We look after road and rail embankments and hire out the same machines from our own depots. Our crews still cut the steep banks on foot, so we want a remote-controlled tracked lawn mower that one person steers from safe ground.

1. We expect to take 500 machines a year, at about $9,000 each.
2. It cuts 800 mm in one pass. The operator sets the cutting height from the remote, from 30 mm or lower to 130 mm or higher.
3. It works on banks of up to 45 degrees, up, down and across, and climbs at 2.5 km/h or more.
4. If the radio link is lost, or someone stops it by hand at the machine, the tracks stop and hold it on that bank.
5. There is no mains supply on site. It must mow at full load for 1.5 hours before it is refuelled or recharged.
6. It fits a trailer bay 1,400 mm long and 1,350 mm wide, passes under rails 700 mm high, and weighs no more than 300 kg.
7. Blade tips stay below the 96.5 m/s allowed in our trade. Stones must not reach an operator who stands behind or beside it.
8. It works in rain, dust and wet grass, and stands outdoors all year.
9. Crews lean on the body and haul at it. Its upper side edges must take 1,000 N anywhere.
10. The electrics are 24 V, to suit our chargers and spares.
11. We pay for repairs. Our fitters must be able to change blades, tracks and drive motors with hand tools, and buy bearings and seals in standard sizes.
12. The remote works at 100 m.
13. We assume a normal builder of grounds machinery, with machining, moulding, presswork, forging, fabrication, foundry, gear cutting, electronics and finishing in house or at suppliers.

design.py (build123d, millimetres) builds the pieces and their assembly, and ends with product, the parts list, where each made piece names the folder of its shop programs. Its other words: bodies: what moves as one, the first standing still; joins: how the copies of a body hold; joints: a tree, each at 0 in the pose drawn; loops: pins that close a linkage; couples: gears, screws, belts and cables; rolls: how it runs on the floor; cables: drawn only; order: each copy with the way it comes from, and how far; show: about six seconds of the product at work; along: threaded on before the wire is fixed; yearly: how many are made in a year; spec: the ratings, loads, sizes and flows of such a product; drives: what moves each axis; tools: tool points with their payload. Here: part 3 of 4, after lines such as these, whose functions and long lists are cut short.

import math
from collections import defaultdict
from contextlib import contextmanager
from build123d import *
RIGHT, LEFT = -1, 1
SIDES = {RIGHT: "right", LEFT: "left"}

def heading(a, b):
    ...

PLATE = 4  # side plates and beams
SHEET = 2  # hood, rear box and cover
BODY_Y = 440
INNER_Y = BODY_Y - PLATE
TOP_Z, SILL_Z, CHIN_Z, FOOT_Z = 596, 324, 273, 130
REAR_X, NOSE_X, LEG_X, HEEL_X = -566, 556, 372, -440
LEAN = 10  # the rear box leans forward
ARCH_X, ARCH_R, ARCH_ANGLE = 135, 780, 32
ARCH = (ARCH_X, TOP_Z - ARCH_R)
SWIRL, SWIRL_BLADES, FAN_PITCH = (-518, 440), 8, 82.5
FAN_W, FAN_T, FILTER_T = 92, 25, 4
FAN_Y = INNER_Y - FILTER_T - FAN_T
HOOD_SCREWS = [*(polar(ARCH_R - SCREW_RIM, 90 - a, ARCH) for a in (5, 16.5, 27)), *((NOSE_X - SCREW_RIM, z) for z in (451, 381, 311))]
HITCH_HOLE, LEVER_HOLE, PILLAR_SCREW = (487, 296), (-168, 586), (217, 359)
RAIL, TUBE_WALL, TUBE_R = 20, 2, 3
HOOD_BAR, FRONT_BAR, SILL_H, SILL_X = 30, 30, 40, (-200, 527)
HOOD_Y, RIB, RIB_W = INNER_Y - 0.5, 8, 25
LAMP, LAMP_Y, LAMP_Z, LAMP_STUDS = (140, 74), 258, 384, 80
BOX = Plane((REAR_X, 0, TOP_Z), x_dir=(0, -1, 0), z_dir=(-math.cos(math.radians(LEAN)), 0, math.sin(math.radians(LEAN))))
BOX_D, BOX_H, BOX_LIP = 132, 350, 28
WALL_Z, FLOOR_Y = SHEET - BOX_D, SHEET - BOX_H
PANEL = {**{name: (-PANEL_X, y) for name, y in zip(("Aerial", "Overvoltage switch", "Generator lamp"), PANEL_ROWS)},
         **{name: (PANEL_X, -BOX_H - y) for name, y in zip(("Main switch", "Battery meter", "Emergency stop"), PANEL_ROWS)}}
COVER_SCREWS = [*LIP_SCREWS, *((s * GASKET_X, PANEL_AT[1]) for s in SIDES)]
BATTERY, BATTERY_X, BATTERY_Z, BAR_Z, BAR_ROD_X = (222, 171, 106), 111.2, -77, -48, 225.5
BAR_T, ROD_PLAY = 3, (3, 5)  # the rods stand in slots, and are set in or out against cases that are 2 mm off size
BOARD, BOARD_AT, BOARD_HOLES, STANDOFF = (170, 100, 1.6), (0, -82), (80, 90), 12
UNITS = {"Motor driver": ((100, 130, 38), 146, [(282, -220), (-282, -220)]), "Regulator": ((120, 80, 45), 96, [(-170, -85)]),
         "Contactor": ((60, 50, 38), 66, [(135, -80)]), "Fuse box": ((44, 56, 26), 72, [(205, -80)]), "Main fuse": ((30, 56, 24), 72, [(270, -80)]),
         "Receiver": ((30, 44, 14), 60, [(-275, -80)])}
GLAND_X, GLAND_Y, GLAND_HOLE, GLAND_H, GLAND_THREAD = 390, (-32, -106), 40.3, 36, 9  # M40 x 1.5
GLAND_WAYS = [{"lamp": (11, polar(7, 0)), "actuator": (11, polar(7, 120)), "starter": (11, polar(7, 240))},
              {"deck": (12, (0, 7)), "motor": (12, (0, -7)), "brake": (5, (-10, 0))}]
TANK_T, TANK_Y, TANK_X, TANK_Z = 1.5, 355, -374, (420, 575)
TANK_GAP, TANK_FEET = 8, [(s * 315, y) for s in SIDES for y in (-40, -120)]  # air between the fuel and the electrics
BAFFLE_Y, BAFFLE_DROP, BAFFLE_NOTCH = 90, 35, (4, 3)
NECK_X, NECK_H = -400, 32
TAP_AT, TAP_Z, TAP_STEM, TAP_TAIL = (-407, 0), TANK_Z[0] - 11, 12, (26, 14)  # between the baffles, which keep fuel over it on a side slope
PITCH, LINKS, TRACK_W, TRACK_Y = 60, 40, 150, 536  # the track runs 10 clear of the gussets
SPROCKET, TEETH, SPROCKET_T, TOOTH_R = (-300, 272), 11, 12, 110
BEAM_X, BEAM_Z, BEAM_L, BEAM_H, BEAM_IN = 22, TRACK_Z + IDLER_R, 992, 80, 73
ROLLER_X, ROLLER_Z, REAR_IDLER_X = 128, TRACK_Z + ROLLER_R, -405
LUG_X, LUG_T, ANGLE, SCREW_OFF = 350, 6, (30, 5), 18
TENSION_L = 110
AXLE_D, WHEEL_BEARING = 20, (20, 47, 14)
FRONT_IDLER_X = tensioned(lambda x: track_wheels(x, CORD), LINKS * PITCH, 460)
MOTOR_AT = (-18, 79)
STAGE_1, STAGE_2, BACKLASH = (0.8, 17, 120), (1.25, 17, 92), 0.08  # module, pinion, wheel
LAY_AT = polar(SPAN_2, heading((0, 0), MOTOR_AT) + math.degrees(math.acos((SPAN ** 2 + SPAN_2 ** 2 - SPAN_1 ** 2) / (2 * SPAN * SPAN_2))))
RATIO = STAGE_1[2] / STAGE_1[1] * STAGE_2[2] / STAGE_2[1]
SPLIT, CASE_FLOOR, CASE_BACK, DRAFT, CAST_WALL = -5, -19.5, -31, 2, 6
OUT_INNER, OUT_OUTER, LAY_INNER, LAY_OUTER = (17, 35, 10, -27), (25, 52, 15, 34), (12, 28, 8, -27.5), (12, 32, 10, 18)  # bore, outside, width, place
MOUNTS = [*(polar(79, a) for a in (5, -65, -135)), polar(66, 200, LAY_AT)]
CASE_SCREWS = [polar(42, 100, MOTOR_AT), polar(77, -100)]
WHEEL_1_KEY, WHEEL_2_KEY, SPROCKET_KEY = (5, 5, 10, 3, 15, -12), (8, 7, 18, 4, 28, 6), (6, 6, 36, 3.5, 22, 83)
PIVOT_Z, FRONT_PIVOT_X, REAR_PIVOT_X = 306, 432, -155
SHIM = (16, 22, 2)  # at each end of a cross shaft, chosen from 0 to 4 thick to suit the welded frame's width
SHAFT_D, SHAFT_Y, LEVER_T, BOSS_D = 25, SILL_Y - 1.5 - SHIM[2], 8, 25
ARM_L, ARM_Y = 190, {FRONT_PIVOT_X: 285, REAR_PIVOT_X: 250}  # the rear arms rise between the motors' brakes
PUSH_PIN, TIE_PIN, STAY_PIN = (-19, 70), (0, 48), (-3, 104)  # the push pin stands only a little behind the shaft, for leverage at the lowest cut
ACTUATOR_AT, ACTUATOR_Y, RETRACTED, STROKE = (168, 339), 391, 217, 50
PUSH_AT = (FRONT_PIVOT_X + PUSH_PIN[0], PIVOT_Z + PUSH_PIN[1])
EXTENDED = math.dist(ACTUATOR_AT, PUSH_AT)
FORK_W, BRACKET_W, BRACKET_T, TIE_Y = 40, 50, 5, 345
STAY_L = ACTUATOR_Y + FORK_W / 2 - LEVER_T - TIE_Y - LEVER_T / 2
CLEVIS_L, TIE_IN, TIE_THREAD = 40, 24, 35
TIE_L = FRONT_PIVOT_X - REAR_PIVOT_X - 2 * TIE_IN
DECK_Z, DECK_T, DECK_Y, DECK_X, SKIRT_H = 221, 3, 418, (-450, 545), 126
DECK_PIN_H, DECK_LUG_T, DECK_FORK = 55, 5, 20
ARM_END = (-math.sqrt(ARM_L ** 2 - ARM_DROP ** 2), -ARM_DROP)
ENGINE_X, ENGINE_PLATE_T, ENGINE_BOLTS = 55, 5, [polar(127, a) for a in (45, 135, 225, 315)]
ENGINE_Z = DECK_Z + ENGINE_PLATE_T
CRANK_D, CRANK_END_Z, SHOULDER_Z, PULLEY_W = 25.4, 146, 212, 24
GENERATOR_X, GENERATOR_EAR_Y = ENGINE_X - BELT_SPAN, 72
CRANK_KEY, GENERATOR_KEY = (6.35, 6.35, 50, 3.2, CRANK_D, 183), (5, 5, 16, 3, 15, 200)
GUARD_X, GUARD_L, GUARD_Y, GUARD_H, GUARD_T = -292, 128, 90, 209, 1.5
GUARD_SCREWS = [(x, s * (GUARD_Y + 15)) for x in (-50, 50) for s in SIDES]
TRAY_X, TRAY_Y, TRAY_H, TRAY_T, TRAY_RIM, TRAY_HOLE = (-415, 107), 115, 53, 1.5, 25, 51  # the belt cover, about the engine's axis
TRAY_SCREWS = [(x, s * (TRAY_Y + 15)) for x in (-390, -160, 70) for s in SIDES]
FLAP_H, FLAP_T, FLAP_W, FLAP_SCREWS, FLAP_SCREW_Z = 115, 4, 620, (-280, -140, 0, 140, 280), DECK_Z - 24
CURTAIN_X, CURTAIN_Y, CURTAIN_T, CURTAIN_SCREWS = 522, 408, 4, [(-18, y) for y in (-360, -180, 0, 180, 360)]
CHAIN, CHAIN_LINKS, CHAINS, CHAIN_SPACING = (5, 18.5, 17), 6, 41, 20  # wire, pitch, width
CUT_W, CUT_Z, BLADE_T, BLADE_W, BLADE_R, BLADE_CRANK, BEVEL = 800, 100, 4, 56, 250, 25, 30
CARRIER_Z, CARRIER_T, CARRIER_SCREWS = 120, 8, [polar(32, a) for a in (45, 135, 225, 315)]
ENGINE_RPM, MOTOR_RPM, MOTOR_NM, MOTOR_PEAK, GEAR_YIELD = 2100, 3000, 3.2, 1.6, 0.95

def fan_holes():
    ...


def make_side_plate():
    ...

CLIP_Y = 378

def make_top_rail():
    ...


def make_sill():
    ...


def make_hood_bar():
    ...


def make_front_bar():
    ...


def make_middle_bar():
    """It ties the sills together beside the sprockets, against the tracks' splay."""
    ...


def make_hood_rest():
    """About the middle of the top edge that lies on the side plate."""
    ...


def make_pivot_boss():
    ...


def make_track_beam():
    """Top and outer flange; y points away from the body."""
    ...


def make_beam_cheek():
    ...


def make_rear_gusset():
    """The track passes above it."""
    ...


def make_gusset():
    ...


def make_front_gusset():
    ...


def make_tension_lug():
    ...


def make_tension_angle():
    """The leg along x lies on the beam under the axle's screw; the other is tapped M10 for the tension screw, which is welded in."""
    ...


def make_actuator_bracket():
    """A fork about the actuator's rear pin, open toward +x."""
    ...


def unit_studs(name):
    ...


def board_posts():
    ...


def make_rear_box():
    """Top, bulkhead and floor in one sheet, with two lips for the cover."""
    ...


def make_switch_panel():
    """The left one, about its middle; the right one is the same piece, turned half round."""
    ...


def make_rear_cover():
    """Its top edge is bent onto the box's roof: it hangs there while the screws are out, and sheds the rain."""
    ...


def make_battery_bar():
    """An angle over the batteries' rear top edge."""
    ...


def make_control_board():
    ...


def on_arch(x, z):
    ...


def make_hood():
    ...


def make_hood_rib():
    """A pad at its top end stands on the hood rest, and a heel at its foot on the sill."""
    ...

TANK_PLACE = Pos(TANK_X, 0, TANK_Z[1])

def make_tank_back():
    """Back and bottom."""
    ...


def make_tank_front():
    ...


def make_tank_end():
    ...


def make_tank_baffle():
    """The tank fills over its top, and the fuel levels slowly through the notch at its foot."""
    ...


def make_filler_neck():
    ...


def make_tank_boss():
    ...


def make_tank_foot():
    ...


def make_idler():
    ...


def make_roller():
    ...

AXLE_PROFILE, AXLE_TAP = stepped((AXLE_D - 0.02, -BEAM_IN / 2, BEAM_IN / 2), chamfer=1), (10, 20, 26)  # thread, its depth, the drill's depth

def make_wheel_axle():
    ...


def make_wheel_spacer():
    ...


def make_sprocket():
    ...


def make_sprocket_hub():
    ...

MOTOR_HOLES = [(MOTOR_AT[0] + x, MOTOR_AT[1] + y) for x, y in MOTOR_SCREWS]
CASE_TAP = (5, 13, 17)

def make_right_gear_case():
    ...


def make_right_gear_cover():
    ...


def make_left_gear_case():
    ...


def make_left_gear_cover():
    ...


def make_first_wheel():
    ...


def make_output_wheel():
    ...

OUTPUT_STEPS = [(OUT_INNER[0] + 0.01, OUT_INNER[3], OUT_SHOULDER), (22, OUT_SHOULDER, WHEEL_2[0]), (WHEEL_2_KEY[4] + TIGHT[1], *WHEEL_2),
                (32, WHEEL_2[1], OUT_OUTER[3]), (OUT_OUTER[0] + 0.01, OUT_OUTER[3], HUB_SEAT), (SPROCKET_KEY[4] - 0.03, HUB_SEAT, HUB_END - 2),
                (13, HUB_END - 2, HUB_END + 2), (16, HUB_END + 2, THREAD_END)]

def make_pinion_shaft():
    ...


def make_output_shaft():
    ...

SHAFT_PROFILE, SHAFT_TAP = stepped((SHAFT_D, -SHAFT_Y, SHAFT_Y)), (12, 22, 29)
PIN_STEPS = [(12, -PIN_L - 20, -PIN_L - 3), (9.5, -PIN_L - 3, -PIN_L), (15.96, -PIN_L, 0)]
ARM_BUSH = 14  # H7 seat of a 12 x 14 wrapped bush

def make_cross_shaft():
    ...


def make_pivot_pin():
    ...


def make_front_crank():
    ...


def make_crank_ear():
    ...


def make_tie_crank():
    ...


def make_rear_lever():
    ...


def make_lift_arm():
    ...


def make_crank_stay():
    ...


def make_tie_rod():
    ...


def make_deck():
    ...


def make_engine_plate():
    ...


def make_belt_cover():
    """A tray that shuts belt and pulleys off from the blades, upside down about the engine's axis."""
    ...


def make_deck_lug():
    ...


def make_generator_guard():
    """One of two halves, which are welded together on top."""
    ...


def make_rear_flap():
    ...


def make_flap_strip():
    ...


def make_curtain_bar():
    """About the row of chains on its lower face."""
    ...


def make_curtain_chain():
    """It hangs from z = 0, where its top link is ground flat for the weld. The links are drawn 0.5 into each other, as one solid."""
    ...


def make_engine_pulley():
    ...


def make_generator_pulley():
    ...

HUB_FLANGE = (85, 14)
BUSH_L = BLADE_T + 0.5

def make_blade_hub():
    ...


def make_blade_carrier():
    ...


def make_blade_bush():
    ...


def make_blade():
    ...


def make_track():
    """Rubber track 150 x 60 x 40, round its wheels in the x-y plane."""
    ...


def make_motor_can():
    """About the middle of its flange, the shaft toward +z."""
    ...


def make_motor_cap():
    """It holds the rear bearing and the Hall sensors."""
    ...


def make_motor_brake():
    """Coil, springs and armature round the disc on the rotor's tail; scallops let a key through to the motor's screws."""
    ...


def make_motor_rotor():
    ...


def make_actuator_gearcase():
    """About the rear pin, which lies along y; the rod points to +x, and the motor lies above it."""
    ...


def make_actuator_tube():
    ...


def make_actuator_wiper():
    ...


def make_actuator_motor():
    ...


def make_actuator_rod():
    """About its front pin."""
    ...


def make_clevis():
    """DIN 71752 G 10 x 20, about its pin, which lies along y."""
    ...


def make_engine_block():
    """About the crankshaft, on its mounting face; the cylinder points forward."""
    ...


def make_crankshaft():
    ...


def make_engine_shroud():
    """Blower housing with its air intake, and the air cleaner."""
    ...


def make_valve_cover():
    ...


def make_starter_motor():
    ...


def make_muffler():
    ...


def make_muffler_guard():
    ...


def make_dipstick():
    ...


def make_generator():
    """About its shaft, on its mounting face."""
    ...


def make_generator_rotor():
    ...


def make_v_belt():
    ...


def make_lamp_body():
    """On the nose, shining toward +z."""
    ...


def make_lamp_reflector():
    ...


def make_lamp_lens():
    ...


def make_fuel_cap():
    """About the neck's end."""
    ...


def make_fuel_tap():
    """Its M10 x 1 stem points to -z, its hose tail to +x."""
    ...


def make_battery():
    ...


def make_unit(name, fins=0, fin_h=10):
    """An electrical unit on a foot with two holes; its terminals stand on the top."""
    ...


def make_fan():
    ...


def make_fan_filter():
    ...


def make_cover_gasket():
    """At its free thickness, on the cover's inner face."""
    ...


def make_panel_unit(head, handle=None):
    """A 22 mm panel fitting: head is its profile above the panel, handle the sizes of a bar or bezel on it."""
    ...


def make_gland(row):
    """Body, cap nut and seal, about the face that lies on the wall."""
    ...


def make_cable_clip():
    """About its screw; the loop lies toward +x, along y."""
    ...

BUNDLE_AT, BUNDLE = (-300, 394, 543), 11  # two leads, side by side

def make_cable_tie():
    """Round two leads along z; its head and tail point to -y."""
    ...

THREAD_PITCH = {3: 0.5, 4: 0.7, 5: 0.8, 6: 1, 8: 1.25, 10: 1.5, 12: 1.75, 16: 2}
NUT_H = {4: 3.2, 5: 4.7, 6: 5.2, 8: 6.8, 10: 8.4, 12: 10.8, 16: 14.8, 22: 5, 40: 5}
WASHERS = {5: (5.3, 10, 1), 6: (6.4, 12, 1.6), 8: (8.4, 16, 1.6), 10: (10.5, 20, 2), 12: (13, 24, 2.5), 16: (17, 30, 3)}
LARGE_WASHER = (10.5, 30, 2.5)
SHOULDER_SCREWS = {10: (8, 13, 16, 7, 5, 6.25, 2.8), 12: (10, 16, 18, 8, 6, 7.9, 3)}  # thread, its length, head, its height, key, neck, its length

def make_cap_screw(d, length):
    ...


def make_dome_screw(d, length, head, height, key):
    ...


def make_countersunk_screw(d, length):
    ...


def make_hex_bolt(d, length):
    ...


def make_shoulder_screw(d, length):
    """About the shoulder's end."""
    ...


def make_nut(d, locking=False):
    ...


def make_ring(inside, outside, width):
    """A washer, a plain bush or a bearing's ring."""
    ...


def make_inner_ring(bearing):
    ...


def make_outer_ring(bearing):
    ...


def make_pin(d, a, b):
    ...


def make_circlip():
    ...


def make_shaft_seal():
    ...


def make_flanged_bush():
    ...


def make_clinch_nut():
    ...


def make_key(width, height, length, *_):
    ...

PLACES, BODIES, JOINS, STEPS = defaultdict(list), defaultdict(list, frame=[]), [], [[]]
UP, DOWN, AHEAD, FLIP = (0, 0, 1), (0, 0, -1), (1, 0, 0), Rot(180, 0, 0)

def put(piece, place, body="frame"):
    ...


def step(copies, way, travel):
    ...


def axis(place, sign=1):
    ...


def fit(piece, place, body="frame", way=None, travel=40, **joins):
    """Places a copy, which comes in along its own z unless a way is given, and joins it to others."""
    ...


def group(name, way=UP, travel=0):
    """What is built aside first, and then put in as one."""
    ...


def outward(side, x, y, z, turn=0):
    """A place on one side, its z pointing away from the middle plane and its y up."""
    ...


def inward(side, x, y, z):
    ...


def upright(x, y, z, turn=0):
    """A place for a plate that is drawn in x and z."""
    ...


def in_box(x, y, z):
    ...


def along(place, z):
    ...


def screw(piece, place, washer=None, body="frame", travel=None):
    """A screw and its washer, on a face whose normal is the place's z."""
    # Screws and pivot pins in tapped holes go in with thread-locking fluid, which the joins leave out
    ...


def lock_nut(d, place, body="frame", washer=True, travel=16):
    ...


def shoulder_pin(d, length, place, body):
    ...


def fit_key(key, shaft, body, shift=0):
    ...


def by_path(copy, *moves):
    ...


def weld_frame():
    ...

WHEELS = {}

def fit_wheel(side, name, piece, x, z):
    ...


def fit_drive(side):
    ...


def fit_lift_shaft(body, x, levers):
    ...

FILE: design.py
def fit_deck():
    top, engine, generator = Pos(ENGINE_X, 0, DECK_Z), Pos(ENGINE_X, 0, ENGINE_Z), Pos(GENERATOR_X, 0, DECK_Z)
    under = lambda x, y: Pos(x, y, DECK_Z - DECK_T) * FLIP
    rearward = lambda y, x=0: Plane((DECK_X[0] - x, y, FLAP_SCREW_Z), x_dir=(0, -1, 0), z_dir=(-1, 0, 0)).location
    pins = [(s, x + ARM_END[0], y) for x, y in ARM_Y.items() for s in SIDES]
    with group("deck", DOWN, 520):
        deck = fit("Deck", top, "deck")
        for place in TRAY_SCREWS:
            fit("Clinch nut M6", top * Pos(*place), "deck", travel=5, press=deck)
        fit("Engine plate", top, "deck", weld=deck)
        for s, x, y in pins:
            for lug in SIDES:
                fit("Deck lug", upright(x, s * y + lug * (DECK_FORK - DECK_LUG_T) / 2, DECK_Z), "deck", UP, weld=deck)
        step([*(put(p, engine, "deck") for p in ENGINE_PARTS), put("Crankshaft", engine, "rotor")], UP, 100)
        for x, y in ENGINE_BOLTS:
            screw("Hex bolt M10x25", under(ENGINE_X + x, y), 10, "deck")
        step([put("Generator", generator, "deck"), put("Generator rotor", generator, "generator")], UP, 60)
        for s in SIDES:
            screw("Cap screw M8x16", under(GENERATOR_X, s * GENERATOR_EAR_Y), 8, "deck")
        with group("generator guard", UP, 150):
            half = fit("Generator guard", Pos(GUARD_X, 0, DECK_Z), "deck")
            fit("Generator guard", Pos(GUARD_X, 0, DECK_Z) * Rot(0, 0, 180), "deck", weld=half)
        for x, y in GUARD_SCREWS:
            screw("Button screw M6x16", Pos(GUARD_X + x, y, DECK_Z + GUARD_T), body="deck")
            lock_nut(6, under(GUARD_X + x, y), "deck")
        fit_key(GENERATOR_KEY, generator, "generator", -DECK_Z)
        fit("Generator pulley", Pos(GENERATOR_X, 0, SHOULDER_Z - PULLEY_W / 2), "generator", DOWN, 50)
        lock_nut(10, Pos(GENERATOR_X, 0, SHOULDER_Z - PULLEY_W) * FLIP, "generator", travel=20)
        fit_key(CRANK_KEY, engine, "rotor", -ENGINE_Z)
        fit("Engine pulley", Pos(ENGINE_X, 0, SHOULDER_Z - PULLEY_W / 2), "rotor", DOWN, 80)
        STEPS[-1].append({"put": [put("V-belt", Pos(ENGINE_X, 0, SHOULDER_Z - PULLEY_W / 2), "deck")], "in_place": "wound"})  # endless: laid on with the generator slid forward
        fit("Belt cover", Pos(ENGINE_X, 0, DECK_Z - DECK_T - TRAY_H) * FLIP, "deck", travel=90)
        for x, y in TRAY_SCREWS:
            screw("Button screw M6x10", along(under(ENGINE_X + x, y), TRAY_T), body="deck")
        carrier = Pos(ENGINE_X, 0, CARRIER_Z) * Rot(0, 0, 90)
        with group("rotor", DOWN, 70):
            fit("Blade carrier", carrier, "rotor")
            fit("Blade hub", Pos(ENGINE_X, 0, CARRIER_Z + CARRIER_T), "rotor")
            for place in CARRIER_SCREWS:
                screw("Cap screw M10x20", carrier * Pos(*place) * FLIP, body="rotor")
            for body, turn in (("first blade", 0), ("second blade", 180)):
                pivot = carrier * Rot(0, 0, turn) * Pos(BLADE_R, 0, -BUSH_L)
                fit("Blade", pivot, body, DOWN)
                fit("Blade bush", pivot, "rotor", DOWN)
                screw("Hex bolt M12x35", along(pivot, -3) * FLIP, body="rotor")
                lock_nut(12, along(pivot, BUSH_L + CARRIER_T), "rotor", travel=25)
        screw("Hex bolt M12x50", carrier * FLIP, 12, "rotor")
        fit("Rear flap", rearward(0), "deck")
        fit("Flap strip", rearward(0, FLAP_T), "deck")
        for y in FLAP_SCREWS:
            screw("Button screw M6x20", rearward(y, FLAP_T + DECK_T), body="deck")
            lock_nut(6, rearward(y, -DECK_T) * FLIP, "deck")
        with group("chain curtain", DOWN, 150):
            bar = fit("Curtain bar", Pos(CURTAIN_X, 0, DECK_Z - DECK_T - CURTAIN_T), "deck")
            for k in range(CHAINS):
                fit("Curtain chain", Pos(CURTAIN_X, (k - (CHAINS - 1) / 2) * CHAIN_SPACING, DECK_Z - DECK_T - CURTAIN_T), "deck", DOWN, weld=bar)
        for x, y in CURTAIN_SCREWS:
            screw("Button screw M6x16", Pos(CURTAIN_X + x, y, DECK_Z), body="deck")
            lock_nut(6, along(under(CURTAIN_X + x, y), CURTAIN_T), "deck")
    for s, x, y in pins:  # the front pins go in from outside, past the muffler, and the rear ones from inside, past the motors
        head = s if x > 0 else -s
        shoulder_pin(12, DECK_FORK, outward(head, x, head * s * y + DECK_FORK / 2, DECK_Z + DECK_PIN_H), "deck")


ENGINE_PARTS = ["Engine block", "Engine shroud", "Valve cover", "Starter motor", "Muffler", "Muffler guard", "Dipstick"]


def pin_from_inside(side, length, place, body):
    """Where the nut has no room along the pin, it is held in place from above, and the pin is turned into it."""
    fit("Washer M8", place, body, UP)
    fit("Lock nut M8", along(place, WASHERS[8][2]), body, UP)
    by_path(put(f"Shoulder screw 10x{length}", place * FLIP, body), (0, -side * (length + 60), 0), (0, 0, 300))


def fit_linkage(side):
    name, y, z = SIDES[side], side * TIE_Y, PIVOT_Z + TIE_PIN[1]
    tie = f"{name} tie rod"
    lying = lambda x, way: Plane((x, y, z), x_dir=(0, 0, 1), z_dir=(way, 0, 0)).location
    with group(tie, UP, 90):
        fit("Tie rod", lying(REAR_PIVOT_X + TIE_IN, 1), tie)
        for x, way in ((REAR_PIVOT_X, 1), (FRONT_PIVOT_X, -1)):
            fit("Nut M10", lying(x + way * CLEVIS_L, way), tie, (-way, 0, 0))
            fit("Clevis", Pos(x, y, z) * Rot(0, 0, 90 - 90 * way), tie, (-way, 0, 0))
    for x in (REAR_PIVOT_X, FRONT_PIVOT_X):
        pin_from_inside(side, 20, outward(side, x, TIE_Y + 10, z), tie)
    lean, case, ram = Rot(0, -heading(ACTUATOR_AT, PUSH_AT), 0), f"{name} actuator", f"{name} actuator rod"
    rear, front = (Pos(p[0], side * ACTUATOR_Y, p[1]) * lean for p in (ACTUATOR_AT, PUSH_AT))
    step([*(put(f"Actuator {part}", rear, case) for part in ("gearcase", "tube", "wiper", "motor")), put("Actuator rod", front, ram)], UP, 100)
    pin_from_inside(side, BRACKET_W, outward(side, ACTUATOR_AT[0], ACTUATOR_Y + BRACKET_W / 2, ACTUATOR_AT[1]), "frame")
    push = outward(side, PUSH_AT[0], ACTUATOR_Y - FORK_W / 2, PUSH_AT[1])
    fit(f"Shoulder screw 10x{FORK_W}", push, "front shaft", travel=FORK_W + 20)
    for piece, seat_z in (("Washer M8", 0), ("Lock nut M8", WASHERS[8][2])):  # from above, behind the tie crank
        by_path(put(piece, along(push * FLIP, seat_z), "front shaft"), (0, -side * (SHOULDER_SCREWS[10][1] + 0.5), 0), (-40, 0, 0), (0, 0, 300))
    stay = outward(side, FRONT_PIVOT_X + STAY_PIN[0], TIE_Y + LEVER_T / 2, PIVOT_Z + STAY_PIN[1])
    fit("Crank stay", stay, "front shaft", UP)
    screw("Cap screw M8x85", along(stay, STAY_L + LEVER_T), 8, "front shaft")
    lock_nut(8, along(stay, -LEVER_T) * FLIP, "front shaft")


def behind_panel(piece, place, side, *off_its_seat):
    """What lies behind a switch panel goes in by the cover's opening, and then to the side."""
    by_path(put(piece, place), *off_its_seat, (0, -side * 115, 0), BOX.z_dir * 150)


def fit_glands():
    for side in SIDES:
        for piece, y in zip(("Upper gland", "Lower gland"), GLAND_Y):
            fit(piece, in_box(-side * GLAND_X, y, -BOX_D) * Rot(0, 0, 90 + 90 * side) * FLIP, travel=15)
            behind_panel("Gland nut", in_box(-side * GLAND_X, y, WALL_Z) * Rot(0, 0, 30), side, BOX.z_dir * 20, BOX.y_dir * -60)


def fit_tank():
    """It goes in when the cables are through the glands and their cap nuts are tight."""
    with group("tank", tuple(BOX.y_dir), 220):
        back = fit("Tank back", TANK_PLACE)
        boss = fit("Tank boss", Pos(*TAP_AT, TANK_Z[0]) * FLIP, weld=back)
        for place in TANK_FEET:
            fit("Tank foot", in_box(*place, -BOX_D - TANK_GAP), weld=back)
        for side in SIDES:
            fit("Tank baffle", TANK_PLACE * upright(0, side * BAFFLE_Y, 0), way=AHEAD, travel=90, weld=back)
        front = fit("Tank front", TANK_PLACE, way=AHEAD, weld=back)
        fit("Filler neck", Pos(NECK_X, 0, TANK_Z[1]), weld=front)
        for side in SIDES:
            fit("Tank end", TANK_PLACE * upright(0, side * (TANK_Y - 1) + TANK_T * (side == RIGHT), 0), way=(0, side, 0), weld=[back, front])
        fit("Sealing ring", Pos(*TAP_AT, TAP_Z), way=DOWN)
        fit("Fuel tap", Pos(*TAP_AT, TAP_Z) * Rot(0, 0, 90) * FLIP)
    for place in TANK_FEET:
        screw("Cap screw M6x10", in_box(*place, WALL_Z), 6)
    fit("Fuel cap", Pos(NECK_X, 0, TANK_Z[1] + NECK_H))


def fit_electrics():
    for side in SIDES:
        clip = Plane((ARCH_X - HOOD_BAR / 2, side * CLIP_Y, TOP_Z - RAIL), x_dir=(0, side, 0), z_dir=DOWN).location
        fit("Cable clip", clip)
        screw("Tapping screw 4.8x13", along(clip, 1.6))
        stud = outward(side, PILLAR_SCREW[0], BODY_Y, PILLAR_SCREW[1])
        screw("Button screw M6x16", stud)
        lock_nut(6, along(stud, -PLATE) * FLIP, travel=12.5)
    for piece, y in (("Fan filter", INNER_Y - FILTER_T), ("Fan", FAN_Y)):
        behind_panel(piece, outward(LEFT, SWIRL[0], y, SWIRL[1], LEAN), LEFT)
    for x, z in fan_holes():
        screw("Cap screw M4x40", outward(LEFT, x, BODY_Y, z))
        behind_panel("Lock nut M4", inward(LEFT, x, FAN_Y, z), LEFT)
    for name, (x, y) in PANEL.items():
        fit(name, in_box(x, y, -SHEET))
        behind_panel("Panel nut", in_box(x, y, -2 * SHEET) * FLIP, RIGHT if x > 0 else LEFT, BOX.z_dir * -40)
    for name, (_, _, places) in UNITS.items():
        for place in places:
            fit(name, in_box(*place, WALL_Z), travel=150)
        for place in unit_studs(name):
            lock_nut(5, in_box(*place, WALL_Z + 3), washer=False)
    fit("Control board", in_box(*BOARD_AT, STANDOFF - BOX_D), travel=130)
    for place in board_posts():
        screw("Pan screw M3x6", in_box(*place, STANDOFF - BOX_D + BOARD[2]))
    up, back = Vector(BOX.y_dir), Vector(BOX.z_dir)
    standing = lambda x, y: in_box(x, y, BAR_Z) * Rot(-90, 0, 0)
    for side in SIDES:
        by_path(put("Battery", in_box(side * BATTERY_X, FLOOR_Y, BATTERY_Z)), up * BOX_LIP, back * 140)
    top = FLOOR_Y + BATTERY[1]
    fit("Battery bar", standing(0, top), way=tuple(back), travel=80)
    for side in SIDES:
        fit("Battery rod", standing(side * BAR_ROD_X, top + 16), way=tuple(-up), travel=210)
        lock_nut(6, standing(side * BAR_ROD_X, top + BAR_T))
        lock_nut(6, standing(side * BAR_ROD_X, -BOX_H) * FLIP)
    STEPS[-1].append({"put": [put("Cable tie", Plane(BUNDLE_AT, x_dir=(0, 1, 0), z_dir=AHEAD).location)], "in_place": "tied"})


def fit_cover():
    with group("rear cover", axis(BOX.location), 50):
        cover = fit("Rear cover", in_box(0, 0, 0))
        fit("Cover gasket", in_box(0, 0, 0), way=axis(BOX.location, -1), glue=cover)
    for place in COVER_SCREWS:
        screw("Button screw M6x16", in_box(*place, SHEET))


def fit_hood():
    with group("hood", AHEAD, 450):
        hood = fit("Hood", Pos(ARCH[0], 0, ARCH[1]))
        for side in SIDES:
            fit("Hood rib", upright(ARCH[0], side * HOOD_Y + RIB * (side == RIGHT), ARCH[1]), way=(0, side, 0), weld=hood)
        for side in SIDES:
            lamp = Plane((NOSE_X, side * LAMP_Y, LAMP_Z), x_dir=(0, 1, 0), z_dir=AHEAD).location
            step([put(f"Lamp {part}", lamp) for part in ("body", "reflector", "lens")], AHEAD, 20)
            for s in SIDES:
                lock_nut(5, lamp * Pos(s * LAMP_STUDS / 2, 0, -SHEET) * FLIP)
    for side in SIDES:
        for x, z in HOOD_SCREWS:
            screw("Hood screw M8x16", outward(side, x, BODY_Y, z), 8)


weld_frame()
for side in SIDES:
    for wheel_at in (("rear idler", "Idler", REAR_IDLER_X, BEAM_Z), ("rear roller", "Roller", BEAM_X - ROLLER_X, ROLLER_Z),
                     ("front roller", "Roller", BEAM_X + ROLLER_X, ROLLER_Z), ("front idler", "Idler", FRONT_IDLER_X, BEAM_Z)):
        fit_wheel(side, *wheel_at)
    fit_drive(side)
fit_lift_shaft("front shaft", FRONT_PIVOT_X, [("Tie crank", TIE_Y), ("Crank ear", ACTUATOR_Y - (FORK_W - LEVER_T) / 2), ("Front crank", ACTUATOR_Y + (FORK_W - LEVER_T) / 2)])
fit_lift_shaft("rear shaft", REAR_PIVOT_X, [("Rear lever", TIE_Y)])
fit_deck()
for side in SIDES:
    fit_linkage(side)
    STEPS[-1].append({"put": [put("Track", upright(0, side * TRACK_Y, 0))], "in_place": "wound"})  # endless: worked over the wheels with the idlers slid back
fit_glands()
fit_electrics()
fit_tank()
fit_cover()
fit_hood()


def copies(name, piece):
    return [place * piece for place in PLACES[name]]


if __name__ == "__main__":
    assembly = Compound(children=[
        *copies("Side plate", make_side_plate()),  # Side plate
        *copies("Top rail", make_top_rail()),  # Top rail
        *copies("Sill", make_sill()),  # Sill
        *copies("Pivot boss", make_pivot_boss()),  # Pivot boss
        *copies("Actuator bracket", make_actuator_bracket()),  # Actuator bracket
        *copies("Hood rest", make_hood_rest()),  # Hood rest
        *copies("Track beam", make_track_beam()),  # Track beam
        *copies("Beam cheek", make_beam_cheek()),  # Beam cheek
        *copies("Rear gusset", make_rear_gusset()),  # Rear gusset
        *copies("Gusset", make_gusset()),  # Gusset
        *copies("Front gusset", make_front_gusset()),  # Front gusset
        *copies("Tension lug", make_tension_lug()),  # Tension lug
        *copies("Rear box", make_rear_box()),  # Rear box
        *copies("Stud M5x16", make_pin(5, 0, 16)),  # Stud M5x16
        *copies("Standoff M3x12", make_ring(3, 4.2, STANDOFF)),  # Standoff M3x12
        *copies("Clinch nut M6", make_clinch_nut()),  # Clinch nut M6

        *copies("Switch panel", make_switch_panel()),  # Switch panel
        *copies("Hood bar", make_hood_bar()),  # Hood bar
        *copies("Front bar", make_front_bar()),  # Front bar
        *copies("Middle bar", make_middle_bar()),  # Middle bar
        *copies("Flanged bush", make_flanged_bush()),  # Flanged bush
        *copies("Idler", make_idler()),  # Idler
        *copies("Bore circlip", make_circlip()),  # Bore circlip
        *copies("Bearing 6204 inner ring", make_inner_ring(WHEEL_BEARING)),  # Bearing 6204 inner ring
        *copies("Bearing 6204 outer ring", make_outer_ring(WHEEL_BEARING)),  # Bearing 6204 outer ring
        *copies("Wheel spacer", make_wheel_spacer()),  # Wheel spacer
        *copies("Wheel axle", make_wheel_axle()),  # Wheel axle
        *copies("Tension angle", make_tension_angle()),  # Tension angle
        *copies("Tension screw", make_pin(10, -TENSION_L, 0)),  # Tension screw
        *copies("Nut M10", make_nut(10)),  # Nut M10
        *copies("Washer M10", make_ring(*WASHERS[10])),  # Washer M10
        *copies("Hex bolt M10x25", make_hex_bolt(10, 25)),  # Hex bolt M10x25
        *copies("Roller", make_roller()),  # Roller
        *copies("Large washer M10", make_ring(*LARGE_WASHER)),  # Large washer M10
        *copies("Cap screw M10x20", make_cap_screw(10, 20)),  # Cap screw M10x20
        *copies("Right gear case", make_right_gear_case()),  # Right gear case
        *copies("Dowel 5x16", make_pin(5, 0, 16)),  # Dowel 5x16
        *copies("Bearing 6003 inner ring", make_inner_ring(OUT_INNER)),  # Bearing 6003 inner ring
        *copies("Bearing 6003 outer ring", make_outer_ring(OUT_INNER)),  # Bearing 6003 outer ring
        *copies("Bearing 6001 inner ring", make_inner_ring(LAY_INNER)),  # Bearing 6001 inner ring
        *copies("Bearing 6001 outer ring", make_outer_ring(LAY_INNER)),  # Bearing 6001 outer ring
        *copies("Motor can", make_motor_can()),  # Motor can
        *copies("Motor cap", make_motor_cap()),  # Motor cap
        *copies("Motor brake", make_motor_brake()),  # Motor brake
        *copies("Motor rotor", make_motor_rotor()),  # Motor rotor
        *copies("Cap screw M6x80", make_cap_screw(6, 80)),  # Cap screw M6x80
        *copies("Pinion shaft", make_pinion_shaft()),  # Pinion shaft
        *copies("Key 5x5x10", make_key(*WHEEL_1_KEY)),  # Key 5x5x10
        *copies("First wheel", make_first_wheel()),  # First wheel
        *copies("Output shaft", make_output_shaft()),  # Output shaft
        *copies("Key 8x7x18", make_key(*WHEEL_2_KEY)),  # Key 8x7x18
        *copies("Output wheel", make_output_wheel()),  # Output wheel
        *copies("Right gear cover", make_right_gear_cover()),  # Right gear cover
        *copies("Bearing 6205 inner ring", make_inner_ring(OUT_OUTER)),  # Bearing 6205 inner ring
        *copies("Bearing 6205 outer ring", make_outer_ring(OUT_OUTER)),  # Bearing 6205 outer ring
        *copies("Bearing 6201 inner ring", make_inner_ring(LAY_OUTER)),  # Bearing 6201 inner ring
        *copies("Bearing 6201 outer ring", make_outer_ring(LAY_OUTER)),  # Bearing 6201 outer ring
        *copies("Shaft seal", make_shaft_seal()),  # Shaft seal
        *copies("Countersunk screw M5x16", make_countersunk_screw(5, 16)),  # Countersunk screw M5x16
        *copies("Washer M8", make_ring(*WASHERS[8])),  # Washer M8
        *copies("Cap screw M8x30", make_cap_screw(8, 30)),  # Cap screw M8x30
        *copies("Key 6x6x36", make_key(*SPROCKET_KEY)),  # Key 6x6x36
        *copies("Sprocket hub", make_sprocket_hub()),  # Sprocket hub
        *copies("Sprocket", make_sprocket()),  # Sprocket
        *copies("Washer M16", make_ring(*WASHERS[16])),  # Washer M16
        *copies("Lock nut M16", make_nut(16, locking=True)),  # Lock nut M16
        *copies("Left gear case", make_left_gear_case()),  # Left gear case
        *copies("Left gear cover", make_left_gear_cover()),  # Left gear cover
        *copies("Cross shaft", make_cross_shaft()),  # Cross shaft
        *copies("Lift arm", make_lift_arm()),  # Lift arm
        *copies("Tie crank", make_tie_crank()),  # Tie crank
        *copies("Crank ear", make_crank_ear()),  # Crank ear
        *copies("Front crank", make_front_crank()),  # Front crank
        *copies("Arm bush", make_ring(12.04, ARM_BUSH, LEVER_T)),  # Arm bush
        *copies("Shim ring", make_ring(*SHIM)),  # Shim ring
        *copies("Pivot pin", make_pivot_pin()),  # Pivot pin
        *copies("Rear lever", make_rear_lever()),  # Rear lever
        *copies("Deck", make_deck()),  # Deck
        *copies("Engine plate", make_engine_plate()),  # Engine plate
        *copies("Deck lug", make_deck_lug()),  # Deck lug
        *copies("Engine block", make_engine_block()),  # Engine block
        *copies("Engine shroud", make_engine_shroud()),  # Engine shroud
        *copies("Valve cover", make_valve_cover()),  # Valve cover
        *copies("Starter motor", make_starter_motor()),  # Starter motor
        *copies("Muffler", make_muffler()),  # Muffler
        *copies("Muffler guard", make_muffler_guard()),  # Muffler guard
        *copies("Dipstick", make_dipstick()),  # Dipstick
        *copies("Crankshaft", make_crankshaft()),  # Crankshaft
        *copies("Generator", make_generator()),  # Generator
        *copies("Generator rotor", make_generator_rotor()),  # Generator rotor
        *copies("Cap screw M8x16", make_cap_screw(8, 16)),  # Cap screw M8x16
        *copies("Generator guard", make_generator_guard()),  # Generator guard
        *copies("Button screw M6x16", make_dome_screw(6, 16, 10.5, 3.3, 4)),  # Button screw M6x16
        *copies("Washer M6", make_ring(*WASHERS[6])),  # Washer M6
        *copies("Lock nut M6", make_nut(6, locking=True)),  # Lock nut M6
        *copies("Key 5x5x16", make_key(*GENERATOR_KEY)),  # Key 5x5x16
        *copies("Generator pulley", make_generator_pulley()),  # Generator pulley
        *copies("Lock nut M10", make_nut(10, locking=True)),  # Lock nut M10
        *copies("Key 6.35x6.35x50", make_key(*CRANK_KEY)),  # Key 6.35x6.35x50
        *copies("Engine pulley", make_engine_pulley()),  # Engine pulley
        *copies("V-belt", make_v_belt()),  # V-belt
        *copies("Belt cover", make_belt_cover()),  # Belt cover
        *copies("Blade carrier", make_blade_carrier()),  # Blade carrier
        *copies("Blade hub", make_blade_hub()),  # Blade hub
        *copies("Blade", make_blade()),  # Blade
        *copies("Blade bush", make_blade_bush()),  # Blade bush
        *copies("Hex bolt M12x35", make_hex_bolt(12, 35)),  # Hex bolt M12x35
        *copies("Washer M12", make_ring(*WASHERS[12])),  # Washer M12
        *copies("Lock nut M12", make_nut(12, locking=True)),  # Lock nut M12
        *copies("Hex bolt M12x50", make_hex_bolt(12, 50)),  # Hex bolt M12x50
        *copies("Rear flap", make_rear_flap()),  # Rear flap
        *copies("Flap strip", make_flap_strip()),  # Flap strip
        *copies("Button screw M6x20", make_dome_screw(6, 20, 10.5, 3.3, 4)),  # Button screw M6x20
        *copies("Curtain bar", make_curtain_bar()),  # Curtain bar
        *copies("Curtain chain", make_curtain_chain()),  # Curtain chain
        *copies("Shoulder screw 12x20", make_shoulder_screw(12, 20)),  # Shoulder screw 12x20
        *copies("Tie rod", make_tie_rod()),  # Tie rod
        *copies("Clevis", make_clevis()),  # Clevis
        *copies("Lock nut M8", make_nut(8, locking=True)),  # Lock nut M8
        *copies("Shoulder screw 10x20", make_shoulder_screw(10, 20)),  # Shoulder screw 10x20
        *copies("Actuator gearcase", make_actuator_gearcase()),  # Actuator gearcase
        *copies("Actuator tube", make_actuator_tube()),  # Actuator tube
        *copies("Actuator wiper", make_actuator_wiper()),  # Actuator wiper
        *copies("Actuator motor", make_actuator_motor()),  # Actuator motor
        *copies("Actuator rod", make_actuator_rod()),  # Actuator rod
        *copies("Shoulder screw 10x50", make_shoulder_screw(10, 50)),  # Shoulder screw 10x50
        *copies("Shoulder screw 10x40", make_shoulder_screw(10, 40)),  # Shoulder screw 10x40
        *copies("Crank stay", make_crank_stay()),  # Crank stay
        *copies("Cap screw M8x85", make_cap_screw(8, 85)),  # Cap screw M8x85
        *copies("Track", make_track()),  # Track
        *copies("Upper gland", make_gland(0)),  # Upper gland
        *copies("Gland nut", make_nut(40)),  # Gland nut
        *copies("Lower gland", make_gland(1)),  # Lower gland
        *copies("Tank back", make_tank_back()),  # Tank back
        *copies("Tank boss", make_tank_boss()),  # Tank boss
        *copies("Tank foot", make_tank_foot()),  # Tank foot
        *copies("Tank baffle", make_tank_baffle()),  # Tank baffle
        *copies("Tank front", make_tank_front()),  # Tank front
        *copies("Filler neck", make_filler_neck()),  # Filler neck
        *copies("Tank end", make_tank_end()),  # Tank end
        *copies("Sealing ring", make_ring(10.2, 14, 1)),  # Sealing ring
        *copies("Fuel tap", make_fuel_tap()),  # Fuel tap
        *copies("Cap screw M6x10", make_cap_screw(6, 10)),  # Cap screw M6x10
        *copies("Fuel cap", make_fuel_cap()),  # Fuel cap
        *copies("Cable clip", make_cable_clip()),  # Cable clip
        *copies("Tapping screw 4.8x13", make_dome_screw(4.8, 13, 9.1, 4, 3)),  # Tapping screw 4.8x13
        *copies("Fan filter", make_fan_filter()),  # Fan filter
        *copies("Fan", make_fan()),  # Fan
        *copies("Cap screw M4x40", make_cap_screw(4, 40)),  # Cap screw M4x40
        *copies("Lock nut M4", make_nut(4, locking=True)),  # Lock nut M4
        *copies("Motor driver", make_unit("Motor driver", fins=11)),  # Motor driver
        *copies("Lock nut M5", make_nut(5, locking=True)),  # Lock nut M5
        *copies("Regulator", make_unit("Regulator", fins=14, fin_h=28)),  # Regulator
        *copies("Contactor", make_unit("Contactor")),  # Contactor
        *copies("Fuse box", make_unit("Fuse box")),  # Fuse box
        *copies("Main fuse", make_unit("Main fuse")),  # Main fuse
        *copies("Receiver", make_unit("Receiver")),  # Receiver
        *copies("Control board", make_control_board()),  # Control board
        *copies("Pan screw M3x6", make_dome_screw(3, 6, 5.6, 2.4, 2)),  # Pan screw M3x6
        *copies("Battery", make_battery()),  # Battery
        *copies("Battery bar", make_battery_bar()),  # Battery bar
        *copies("Battery rod", make_pin(6, -200, 0)),  # Battery rod
        *copies("Cable tie", make_cable_tie()),  # Cable tie
        *copies("Rear cover", make_rear_cover()),  # Rear cover
        *copies("Cover gasket", make_cover_gasket()),  # Cover gasket
        *copies("Emergency stop", make_panel_unit([(15, 0), (15, 11), (11, 11), (11, 20), (20, 20), (20, 32), (12, 38)])),  # Emergency stop
        *copies("Panel nut", make_nut(22)),  # Panel nut
        *copies("Battery meter", make_panel_unit([(15, 0), (15, 1)], (62, 34, 10))),  # Battery meter
        *copies("Generator lamp", make_panel_unit([(14.5, 0), (14.5, 6), (11, 13)])),  # Generator lamp
        *copies("Overvoltage switch", make_panel_unit([(14.5, 0), (14.5, 9), (11, 9), (11, 13)])),  # Overvoltage switch
        *copies("Main switch", make_panel_unit([(22, 0), (22, 6), (14, 12)], (46, 10, 18))),  # Main switch
        *copies("Aerial", make_panel_unit([(23, 0), (23, 10), (17, 16)])),  # Aerial
        *copies("Button screw M6x10", make_dome_screw(6, 10, 10.5, 3.3, 4)),  # Button screw M6x10
        *copies("Hood", make_hood()),  # Hood
        *copies("Hood rib", make_hood_rib()),  # Hood rib
        *copies("Lamp body", make_lamp_body()),  # Lamp body
        *copies("Lamp reflector", make_lamp_reflector()),  # Lamp reflector
        *copies("Lamp lens", make_lamp_lens()),  # Lamp lens
        *copies("Washer M5", make_ring(*WASHERS[5])),  # Washer M5
        *copies("Hood screw M8x16", make_cap_screw(8, 16)),  # Hood screw M8x16
    ])


# ================================================================ Product

RED, BLACK, ZINC, BRIGHT = "#e8141e paint", "black paint", "zinc steel", "bright steel"
STEEL, STRONG_STEEL = "mild steel S235", "structural steel S355"


def thread(male, d, a, b, pitch=None):
    return {"male": male, "d": d, "pitch": pitch or THREAD_PITCH[d], "from": list(a), "to": list(b)}


def axial(male, d, a, b, place=(0, 0), pitch=None):
    return thread(male, d, (*place, a), (*place, b), pitch)


def made(material, finish, *names, threads=None):
    return {n: {"folder": n.lower().replace(" ", "_"), "material": material, "finish": finish, **({"threads": threads} if threads else {})} for n in names}


def unit(sold_as, material, finish, grams, *threads, **more):
    return {"bought": sold_as, "material": material, "finish": finish, "grams": grams, **({"threads": list(threads)} if threads else {}), **more}


def case_threads(hand):
    return [*(axial(False, 8, SPLIT, CASE_BACK, (hand * x, y)) for x, y in MOUNTS), *(axial(False, 5, SPLIT, SPLIT - CASE_TAP[1], (hand * x, y)) for x, y in CASE_SCREWS),
            *(axial(False, 6, CASE_BACK, CASE_FLOOR, (hand * x, y)) for x, y in MOTOR_HOLES)]


MOTOR = "brushless DC motor 24 V, 1000 W, 3000 rpm, IP65, with Hall sensors, 4 N m spring-applied holding brake (24 V, 20 W), module 0.8 pinion of 17 teeth, leads and plugs"
ACTUATOR = "electric linear actuator 24 V, 2.5 A, 1500 N, 6 mm/s, stroke 50, self-locking to 3000 N, with end switches, lead and plug"
ENGINE = "vertical-shaft petrol engine 452 cc, governed at 2100 rpm, 28 N m, 6.2 kW, with 24 V starter, spring-applied flywheel brake (held off by a 24 V, 1 A coil), automatic choke and fuel pump, shaft 25.4 mm"
GENERATOR = "permanent-magnet generator 28 V, 1200 W at 3900 rpm, three-phase"
HEADLAMP = "LED lamp 24 V, 6 W, 140 x 74, IP67, with lead and plug"
PANEL_THREAD = axial(True, 22, 0, -14, pitch=1.5)

PIECES = {
    **made(STEEL, RED, "Side plate", "Top rail", "Sill", "Hood bar", "Front bar", "Middle bar", "Hood rest", "Pivot boss", "Track beam", "Beam cheek", "Rear gusset", "Gusset", "Front gusset",
           "Tension lug", "Front crank", "Crank ear", "Tie crank", "Rear lever", "Lift arm", "Crank stay"),
    **made("steel DC01", RED, "Rear box", "Switch panel", "Rear cover", "Hood", "Generator guard"),
    **made("steel DC01", BLACK, "Belt cover"),
    **made(STEEL, RED, "Hood rib", threads=[axial(False, 8, 0, RIB, on_arch(*p)) for p in HOOD_SCREWS]),
    **made(STEEL, RED, "Cross shaft", threads=[axial(False, 12, s * SHAFT_Y, s * (SHAFT_Y - SHAFT_TAP[1])) for s in SIDES]),
    **made(STRONG_STEEL, RED, "Actuator bracket"),
    **made(STRONG_STEEL, BLACK, "Sprocket", "Sprocket hub"),
    **made(STRONG_STEEL, ZINC, "Blade carrier"),  # plated, because a powder coat would creep under the blade bolts
    **made(STEEL, BLACK, "Deck", "Engine plate", "Deck lug", "Flap strip", "Curtain bar", "Battery bar"),
    "Curtain chain": unit("short-link steel chain DIN 766 5 x 18.5, uncoated, 6 links", "steel", BLACK, 55),
    **made(STEEL, BLACK, "Tension angle", threads=[thread(False, 10, (0, SCREW_OFF, 0), (ANGLE[1], SCREW_OFF, 0))]),
    **made("cast iron", BLACK, "Idler", "Roller"),
    **made("steel C45", ZINC, "Wheel axle", threads=[axial(False, 10, s * BEAM_IN / 2, s * (BEAM_IN / 2 - AXLE_TAP[1])) for s in SIDES]),
    **made("free-cutting steel 11SMnPb30", ZINC, "Wheel spacer"),
    **made("steel C45", ZINC, "Pivot pin", threads=[axial(True, 12, *PIN_STEPS[0][1:])]),
    **made("steel C45", ZINC, "Tie rod", threads=[axial(True, 10, 0, TIE_THREAD), axial(True, 10, TIE_L, TIE_L - TIE_THREAD)]),
    **made("aluminium A356", "aluminium", "Right gear case", threads=case_threads(1)),
    **made("aluminium A356", "aluminium", "Left gear case", threads=case_threads(-1)),
    **made("aluminium A356", "aluminium", "Right gear cover", "Left gear cover"),
    **made("case-hardening steel 16MnCr5", BRIGHT, "First wheel", "Output wheel", "Pinion shaft"),
    **made("alloy steel 42CrMo4", BRIGHT, "Output shaft", threads=[axial(True, 16, *OUTPUT_STEPS[-1][1:])]),
    **made("stainless steel 304", "stainless steel", "Tank back", "Tank front", "Tank end", "Tank baffle"),
    **made("stainless steel 304", "stainless steel", "Tank foot", threads=[axial(False, 6, 0, TANK_GAP)]),
    **made("stainless steel 304", "stainless steel", "Filler neck", threads=[axial(True, 30, NECK_H, NECK_H - 14, pitch=1.5)]),
    **made("stainless steel 304", "stainless steel", "Tank boss", threads=[axial(False, 10, 10, -TANK_T, pitch=1)]),
    **made("steel C45", "blackened steel", "Engine pulley", "Generator pulley", "Blade bush"),
    **made("steel C45", "blackened steel", "Blade hub", threads=[axial(False, 10, 0, HUB_FLANGE[1], p) for p in CARRIER_SCREWS]),
    **made("wear steel 450 HB", BLACK, "Blade"),
    **made("rubber", "black rubber", "Rear flap"),
    **made("FR4", "green plastic", "Control board"),
    "Track": unit("rubber track 150 x 60 x 40, endless, with steel cores and cords", "rubber", "#2a2a2d rubber", 14000, flexible=True),
    "Motor can": unit(MOTOR, "steel", "#23252e paint", 2700),
    "Motor cap": unit(MOTOR, "aluminium", "aluminium", 400),
    "Motor brake": unit(MOTOR, "steel", "#23252e paint", 850),
    "Motor rotor": unit(MOTOR, "steel", BRIGHT, 1150),
    "Actuator gearcase": unit(ACTUATOR, "zinc", "#8a7668 paint", 300),
    "Actuator tube": unit(ACTUATOR, "aluminium", "aluminium", 220),
    "Actuator wiper": unit(ACTUATOR, "zinc", "#8a7668 paint", 50),
    "Actuator motor": unit(ACTUATOR, "steel", ZINC, 380),
    "Actuator rod": unit(ACTUATOR, "stainless steel", "chrome", 220),
    "Clevis": unit("clevis DIN 71752 G 10 x 20, M10, yellow zinc", "steel", "brass", 75, thread(False, 10, (20, 0, 0), (CLEVIS_L, 0, 0))),
    "Engine block": unit(ENGINE, "aluminium", "#626167 paint", 20200, *(axial(False, 10, 0, 20, p) for p in ENGINE_BOLTS)),
    "Engine shroud": unit(ENGINE, "PP", "black plastic", 2400),
    "Valve cover": unit(ENGINE, "steel", ZINC, 300),
    "Starter motor": unit(ENGINE, "aluminium", "#77757d paint", 1900),
    "Muffler": unit(ENGINE, "steel", "#2e2e33 paint", 1500),
    "Muffler guard": unit(ENGINE, "steel", ZINC, 180),
    "Dipstick": unit(ENGINE, "PA6", "yellow plastic", 30),
    "Crankshaft": unit(ENGINE, "steel", BRIGHT, 5000, axial(False, 12, CRANK_END_Z - ENGINE_Z, CRANK_END_Z - ENGINE_Z + 28)),
    "Generator": unit(GENERATOR, "aluminium", "#55565a paint", 3300, *(axial(False, 8, 0, 14, (0, s * GENERATOR_EAR_Y)) for s in SIDES)),
    "Generator rotor": unit(GENERATOR, "steel", BRIGHT, 1900, axial(True, 10, SHOULDER_Z - DECK_Z - PULLEY_W + 1, SHOULDER_Z - DECK_Z - PULLEY_W - 15)),
    "V-belt": unit("V-belt A, 13 x 8, inside length 1000", "rubber", "black rubber", 110, flexible=True),
    "Lamp body": unit(HEADLAMP, "ABS", "#f0303a plastic", 70, *(axial(True, 5, 0, -12, (s * LAMP_STUDS / 2, 0)) for s in SIDES)),
    "Lamp reflector": unit(HEADLAMP, "PC", "white plastic", 35),
    "Lamp lens": unit(HEADLAMP, "PC", "clear", 45),
    "Fuel cap": unit("vented fuel cap M30 x 1.5, stainless, with roll-over valve and NBR seal", "stainless steel", "chrome", 90, axial(False, 30, 0, -14, pitch=1.5)),
    "Fuel tap": unit("fuel tap with strainer, M10 x 1, 6 mm hose tail", "brass", "nickel", 55, axial(True, 10, 0, -TAP_STEM, pitch=1)),
    "Sealing ring": unit("flat sealing ring DIN 7603 10 x 14 x 1, copper, for M10", "copper, annealed", "copper", 0.64),
    "Battery": unit("sealed lead-acid traction battery 6-EVF-38, 12 V, 38 Ah", "ABS and lead", "black plastic", 11500),
    "Motor driver": unit("brushless motor driver 24 V, 50 A, 80 A peak, potted, IP65, with Hall inputs, speed ramp, and short-circuit braking above 30 V", "aluminium", "aluminium", 600),
    "Regulator": unit("three-phase rectifier and charge regulator 28 V, 50 A, potted", "aluminium", "aluminium", 750),
    "Contactor": unit("DC contactor 200 A, 24 V coil", "PA6", "black plastic", 300),
    "Main fuse": unit("bolt-down fuse 150 A, 32 V, in its holder", "PA6", "dark grey plastic", 70),
    "Fuse box": unit("two-way bolt-down fuse box, 32 V, with fuses of 60 A and 20 A", "PA6", "dark grey plastic", 80),
    "Receiver": unit("radio receiver 2.4 GHz, 6 channels, 5 V, with failsafe", "ABS", "black plastic", 20),
    "Fan": unit("splash-proof DC cooling fan 92 mm, 24 V, 3 W, IP54", "PBT", "black plastic", 85),
    "Fan filter": unit("dust filter for a 92 mm fan, frame with washable mat", "PP", "black plastic", 12),
    "Cover gasket": unit("self-adhesive EPDM foam sealing strip 20 x 3, 2 m", "EPDM foam", "black rubber", 18),
    "Emergency stop": unit("short-body emergency stop, IP65, for a 22 mm hole, twist release, 2 NC", "PA6", "red plastic", 55, PANEL_THREAD),
    "Main switch": unit("battery master switch 22 mm, 200 A, 48 V", "PA6", "red plastic", 110, PANEL_THREAD),
    "Battery meter": unit("battery meter 24 V, for a 22 mm hole", "ABS", "black plastic", 35, PANEL_THREAD),
    "Generator lamp": unit("pilot lamp 22 mm, LED, 24 V", "PC", "orange plastic", 20, PANEL_THREAD),
    "Overvoltage switch": unit("latching push switch 22 mm, 24 V, 3 A", "PA6", "green plastic", 25, PANEL_THREAD),
    "Aerial": unit("puck aerial 2.4 GHz, for a 22 mm hole", "ABS", "black plastic", 30, PANEL_THREAD),
    "Panel nut": unit("panel nut M22 x 1.5", "PA6", "grey plastic", 3, axial(False, 22, 0, NUT_H[22], pitch=1.5)),
    **{name: unit(f"brass cable gland M40 x 1.5, IP68, with a seal for cables of {', '.join(str(d) for d, _ in ways.values())} mm", "brass", "#2b2b2e paint", 225, axial(True, 40, 0, -GLAND_THREAD, pitch=1.5))
       for name, ways in zip(("Upper gland", "Lower gland"), GLAND_WAYS)},
    "Gland nut": unit("brass gland locknut M40 x 1.5", "brass", "nickel", 19, axial(False, 40, 0, NUT_H[40], pitch=1.5)),
    "Cable clip": unit("rubber-coated harness clamp 26 mm, for one 5 mm screw", "zinc steel", "black rubber", 10),
    "Cable tie": unit("cable tie 4.8 x 100", "PA6", "white plastic", 0.8, flexible=True),
    "Shim ring": unit("shim ring DIN 988 16 x 22 x 2", "steel", BRIGHT, 2.8),
    "Bore circlip": unit("bore circlip DIN 472 47 x 1.75, groove 49.5 x 1.85", "spring steel", "blackened steel", 6.5),
    "Shaft seal": unit("rotary shaft seal 25 x 40 x 7, type AS, nbr", "rubber", "black rubber", 12),
    "Flanged bush": unit("flanged composite bush 16 x 18 x 17, flange 24", "mild steel strip with sintered bronze and PTFE lining", "tin-plated steel", 8.3),
    "Arm bush": unit("wrapped composite bush 12 x 14 x 8", "mild steel strip with sintered bronze and PTFE lining", "tin-plated steel", 2.5),
    "Large washer M10": unit("large or penny washer ISO7093 M10, 30 x 2.5, zinc steel", "mild steel", ZINC, 12),
    **{f"Key {w}x{h}x{n}": unit(f"parallel key DIN6885 A {w} x {h} x {n}, steel C45", "steel C45", BRIGHT, round(w * h * n * 0.0072, 1)) for w, h, n, *_ in (WHEEL_1_KEY, WHEEL_2_KEY, SPROCKET_KEY, GENERATOR_KEY)},
    "Key 6.35x6.35x50": unit("parallel key 1/4 x 1/4 x 2 inch, steel C45", "steel C45", BRIGHT, 15),
    **{f"Shoulder screw {d}x{n}": unit(f"shoulder screw {d} x {n}, M{d - 2}, ISO 7379, 12.9", "alloy steel 12.9", ZINC, round(0.0062 * d * d * (n + 24)), axial(True, d - 2, -SHOULDER_SCREWS[d][6], -SHOULDER_SCREWS[d][1]))
       for d, n in ((10, 20), (10, FORK_W), (10, BRACKET_W), (12, DECK_FORK))},
    **{f"Bearing {n} {ring} ring": unit(f"BEARING {n} 2RS", "steel", BRIGHT, round(grams * share, 1))
       for n, grams in ((6001, 22), (6003, 39), (6201, 37), (6204, 106), (6205, 128)) for ring, share in (("inner", 0.4), ("outer", 0.6))},
    "Tension screw": {"bought": f"ROD M10x{TENSION_L}", "finish": "blackened steel"},
    "Battery rod": {"bought": "ROD M6x200"},
}
STANDARDS = {"Cap screw": "ISO4762", "Hood screw": "ISO4762", "Button screw": "ISO7380", "Countersunk screw": "ISO10642", "Pan screw": "ISO7045", "Tapping screw": "TAPPING", "Hex bolt": "ISO4017",
             "Nut": "ISO4032", "Lock nut": "ISO10511", "Washer": "ISO7089", "Dowel": "ISO2338", "Stud": "STUD", "Standoff": "STANDOFF", "Clinch nut": "CLINCH"}
for name in PLACES.keys() - PIECES.keys():
    kind, _, size = name.rpartition(" ")
    PIECES[name] = {"bought": f"{STANDARDS[kind]} {size}", "finish": "blackened steel" if size in ("M10x20", "M10x25") else ZINC}
PIECES = {name: PIECES[name] for name in PLACES}


def hinge(name, on, moves, x, y, z, way=(0, 1, 0), **more):
    return {"name": name, "type": "hinge", "on": on, "moves": moves, "at": [x, y, z], "axis": list(way), **more}


def loop(a, b, x, y, z):
    return {"between": [a, b], "at": [x, y, z], "axis": [0, 1, 0]}


TIE_Z = PIVOT_Z + TIE_PIN[1]
JOINTS = [hinge("front shaft", "frame", "front shaft", FRONT_PIVOT_X, 0, PIVOT_Z),
          hinge("rear shaft", "frame", "rear shaft", REAR_PIVOT_X, 0, PIVOT_Z),
          hinge("deck", "front shaft", "deck", FRONT_PIVOT_X + ARM_END[0], 0, PIVOT_Z + ARM_END[1]),
          hinge("rotor", "deck", "rotor", ENGINE_X, 0, ENGINE_Z, UP),
          hinge("generator", "deck", "generator", GENERATOR_X, 0, DECK_Z, UP),
          *(hinge(name, "rotor", name, ENGINE_X, s * BLADE_R, CARRIER_Z, UP) for name, s in (("first blade", 1), ("second blade", -1))),
          *(hinge(name, "frame", name, x, s * TRACK_Y, z) for name, (_, s, x, z) in WHEELS.items())]
LOOPS = [loop("deck", "rear shaft", REAR_PIVOT_X + ARM_END[0], 0, PIVOT_Z + ARM_END[1])]
COUPLES = [{"follows": "generator", "drive": "rotor", "between": ["Generator pulley-1", "Engine pulley-1"], "belt": "V-belt-1"}]
# The rotor is keyed on the engine's crankshaft; its tips run at 88 m/s.
# A sprocket needs 115 N m on a 45 degree climb, which its motor gives continuously. The drivers ramp the speed, so that a start on a bank doesn't lift the nose.
DRIVES = [{"joint": "rotor", "by": ["Engine block-1", "Crankshaft-1"], "rated": 28, "peak": 30, "speed": ENGINE_RPM * 6}]
for n, (side, name) in enumerate(SIDES.items(), 1):
    JOINTS += [hinge(f"{name} {shaft}", "frame", f"{name} {shaft}", SPROCKET[0] + p[0], side * INNER_Y, SPROCKET[1] + p[1]) for shaft, p in (("sprocket", (0, 0)), ("pinion shaft", LAY_AT), ("motor", MOTOR_AT))]
    JOINTS += [hinge(f"{name} tie rod", "front shaft", f"{name} tie rod", FRONT_PIVOT_X, side * TIE_Y, TIE_Z),
               hinge(f"{name} actuator", "frame", f"{name} actuator", ACTUATOR_AT[0], side * ACTUATOR_Y, ACTUATOR_AT[1]),
               {"name": f"{name} lift", "type": "slide", "on": f"{name} actuator", "moves": f"{name} actuator rod", "at": [PUSH_AT[0], side * ACTUATOR_Y, PUSH_AT[1]],
                "axis": [(PUSH_AT[0] - ACTUATOR_AT[0]) / EXTENDED, 0, (PUSH_AT[1] - ACTUATOR_AT[1]) / EXTENDED], "range": [round(RETRACTED - EXTENDED, 1), round(RETRACTED + STROKE - EXTENDED, 1)]}]
    LOOPS += [loop(f"{name} tie rod", "rear shaft", REAR_PIVOT_X, side * TIE_Y, TIE_Z), loop(f"{name} actuator rod", "front shaft", PUSH_AT[0], side * ACTUATOR_Y, PUSH_AT[1])]
    COUPLES += [{"follows": f"{name} pinion shaft", "drive": f"{name} sprocket", "ratio": -STAGE_2[2] / STAGE_2[1], "between": [f"Pinion shaft-{n}", f"Output wheel-{n}"]},
                {"follows": f"{name} motor", "drive": f"{name} pinion shaft", "ratio": -STAGE_1[2] / STAGE_1[1], "between": [f"Motor rotor-{n}", f"First wheel-{n}"]},
                *({"follows": wheel_name, "drive": f"{name} sprocket", "between": [copy, f"Sprocket-{n}"], "belt": f"Track-{n}"} for wheel_name, (copy, s, _, _) in WHEELS.items() if s == side)]
    DRIVES += [{"joint": f"{name} sprocket", "by": [f"Motor can-{n}", f"Motor rotor-{n}"], "rated": round(GEAR_YIELD * MOTOR_NM * RATIO), "peak": round(MOTOR_PEAK * GEAR_YIELD * MOTOR_NM * RATIO),
                "speed": round(MOTOR_RPM * 6 / RATIO), "brake": True},
               {"joint": f"{name} lift", "by": [f"Actuator tube-{n}", f"Actuator rod-{n}"], "rated": 1500, "peak": 1500, "speed": 6, "brake": True}]  # it has no brake, but a screw that locks itself

# Rails
#   Battery, 24 V, 170 A peak: two 12 V 38 Ah batteries in series, through the 150 A fuse and the main switch; 25 mm2.
#   Charge, 28 V, 43 A: generator (three phases, left side) to the regulator, and on through the fuse box's 60 A fuse to the main fuse, and to the batteries' minus; 10 mm2.
#   Drive, 24 V: main switch, contactor, two drivers; 50 A each, 80 A peak, 25 mm2. Downhill they charge the batteries, and above 30 V they brake by shorting the motors' phases.
#   Control, 24 V, 12 A: main switch, the fuse box's 20 A fuse, 2.5 mm2 to the board and its 15 A fuse. Auxiliary, 24 V, 2.2 A: the board's 3 A fuse, for all thin leads.
#   Stop, 24 V, 2 A: the auxiliary rail through both contacts of the emergency stop. It feeds both brakes, and the coils of the contactor and of the lift, starter, run and brake relays,
#     so the button cuts the tracks, lets their brakes fall, halts the lift, earths the ignition and lets the flywheel brake fall, whatever the controller does.
#   Logic, 5 V, 0.3 A: the board's regulator.
# Loads and inputs
#   Track motors: phases and Hall sensors in one cable from their driver; speed, direction and enable from the board's headers.
#   Track brakes, 0.83 A each: a lead of their own from the board's brake relay.
#   Lift actuators, 2.5 A each: the board's up and down relays, both with the same polarity; each has its own end switches.
#   Headlamps: lamp relay. Fan and battery meter: auxiliary rail. Generator lamp and overvoltage switch: on the regulator.
#   Starter: plus from the contactor's input (right), minus to the batteries (left); its solenoid and the ignition cut by the engine harness from two relays.
#   Flywheel brake, 1 A: control rail, through a second contact of the run relay and the engine harness.
#   Receiver: 5 V and six pulse channels from its header; the aerial by a coaxial lead.
# A cable of several cores is drawn as one, without its plugs, and the fuel hose without the clip at each end
RUBBER, PLUS, MINUS, SIGNAL = "#26262a rubber", "red rubber", "black rubber", "grey rubber"
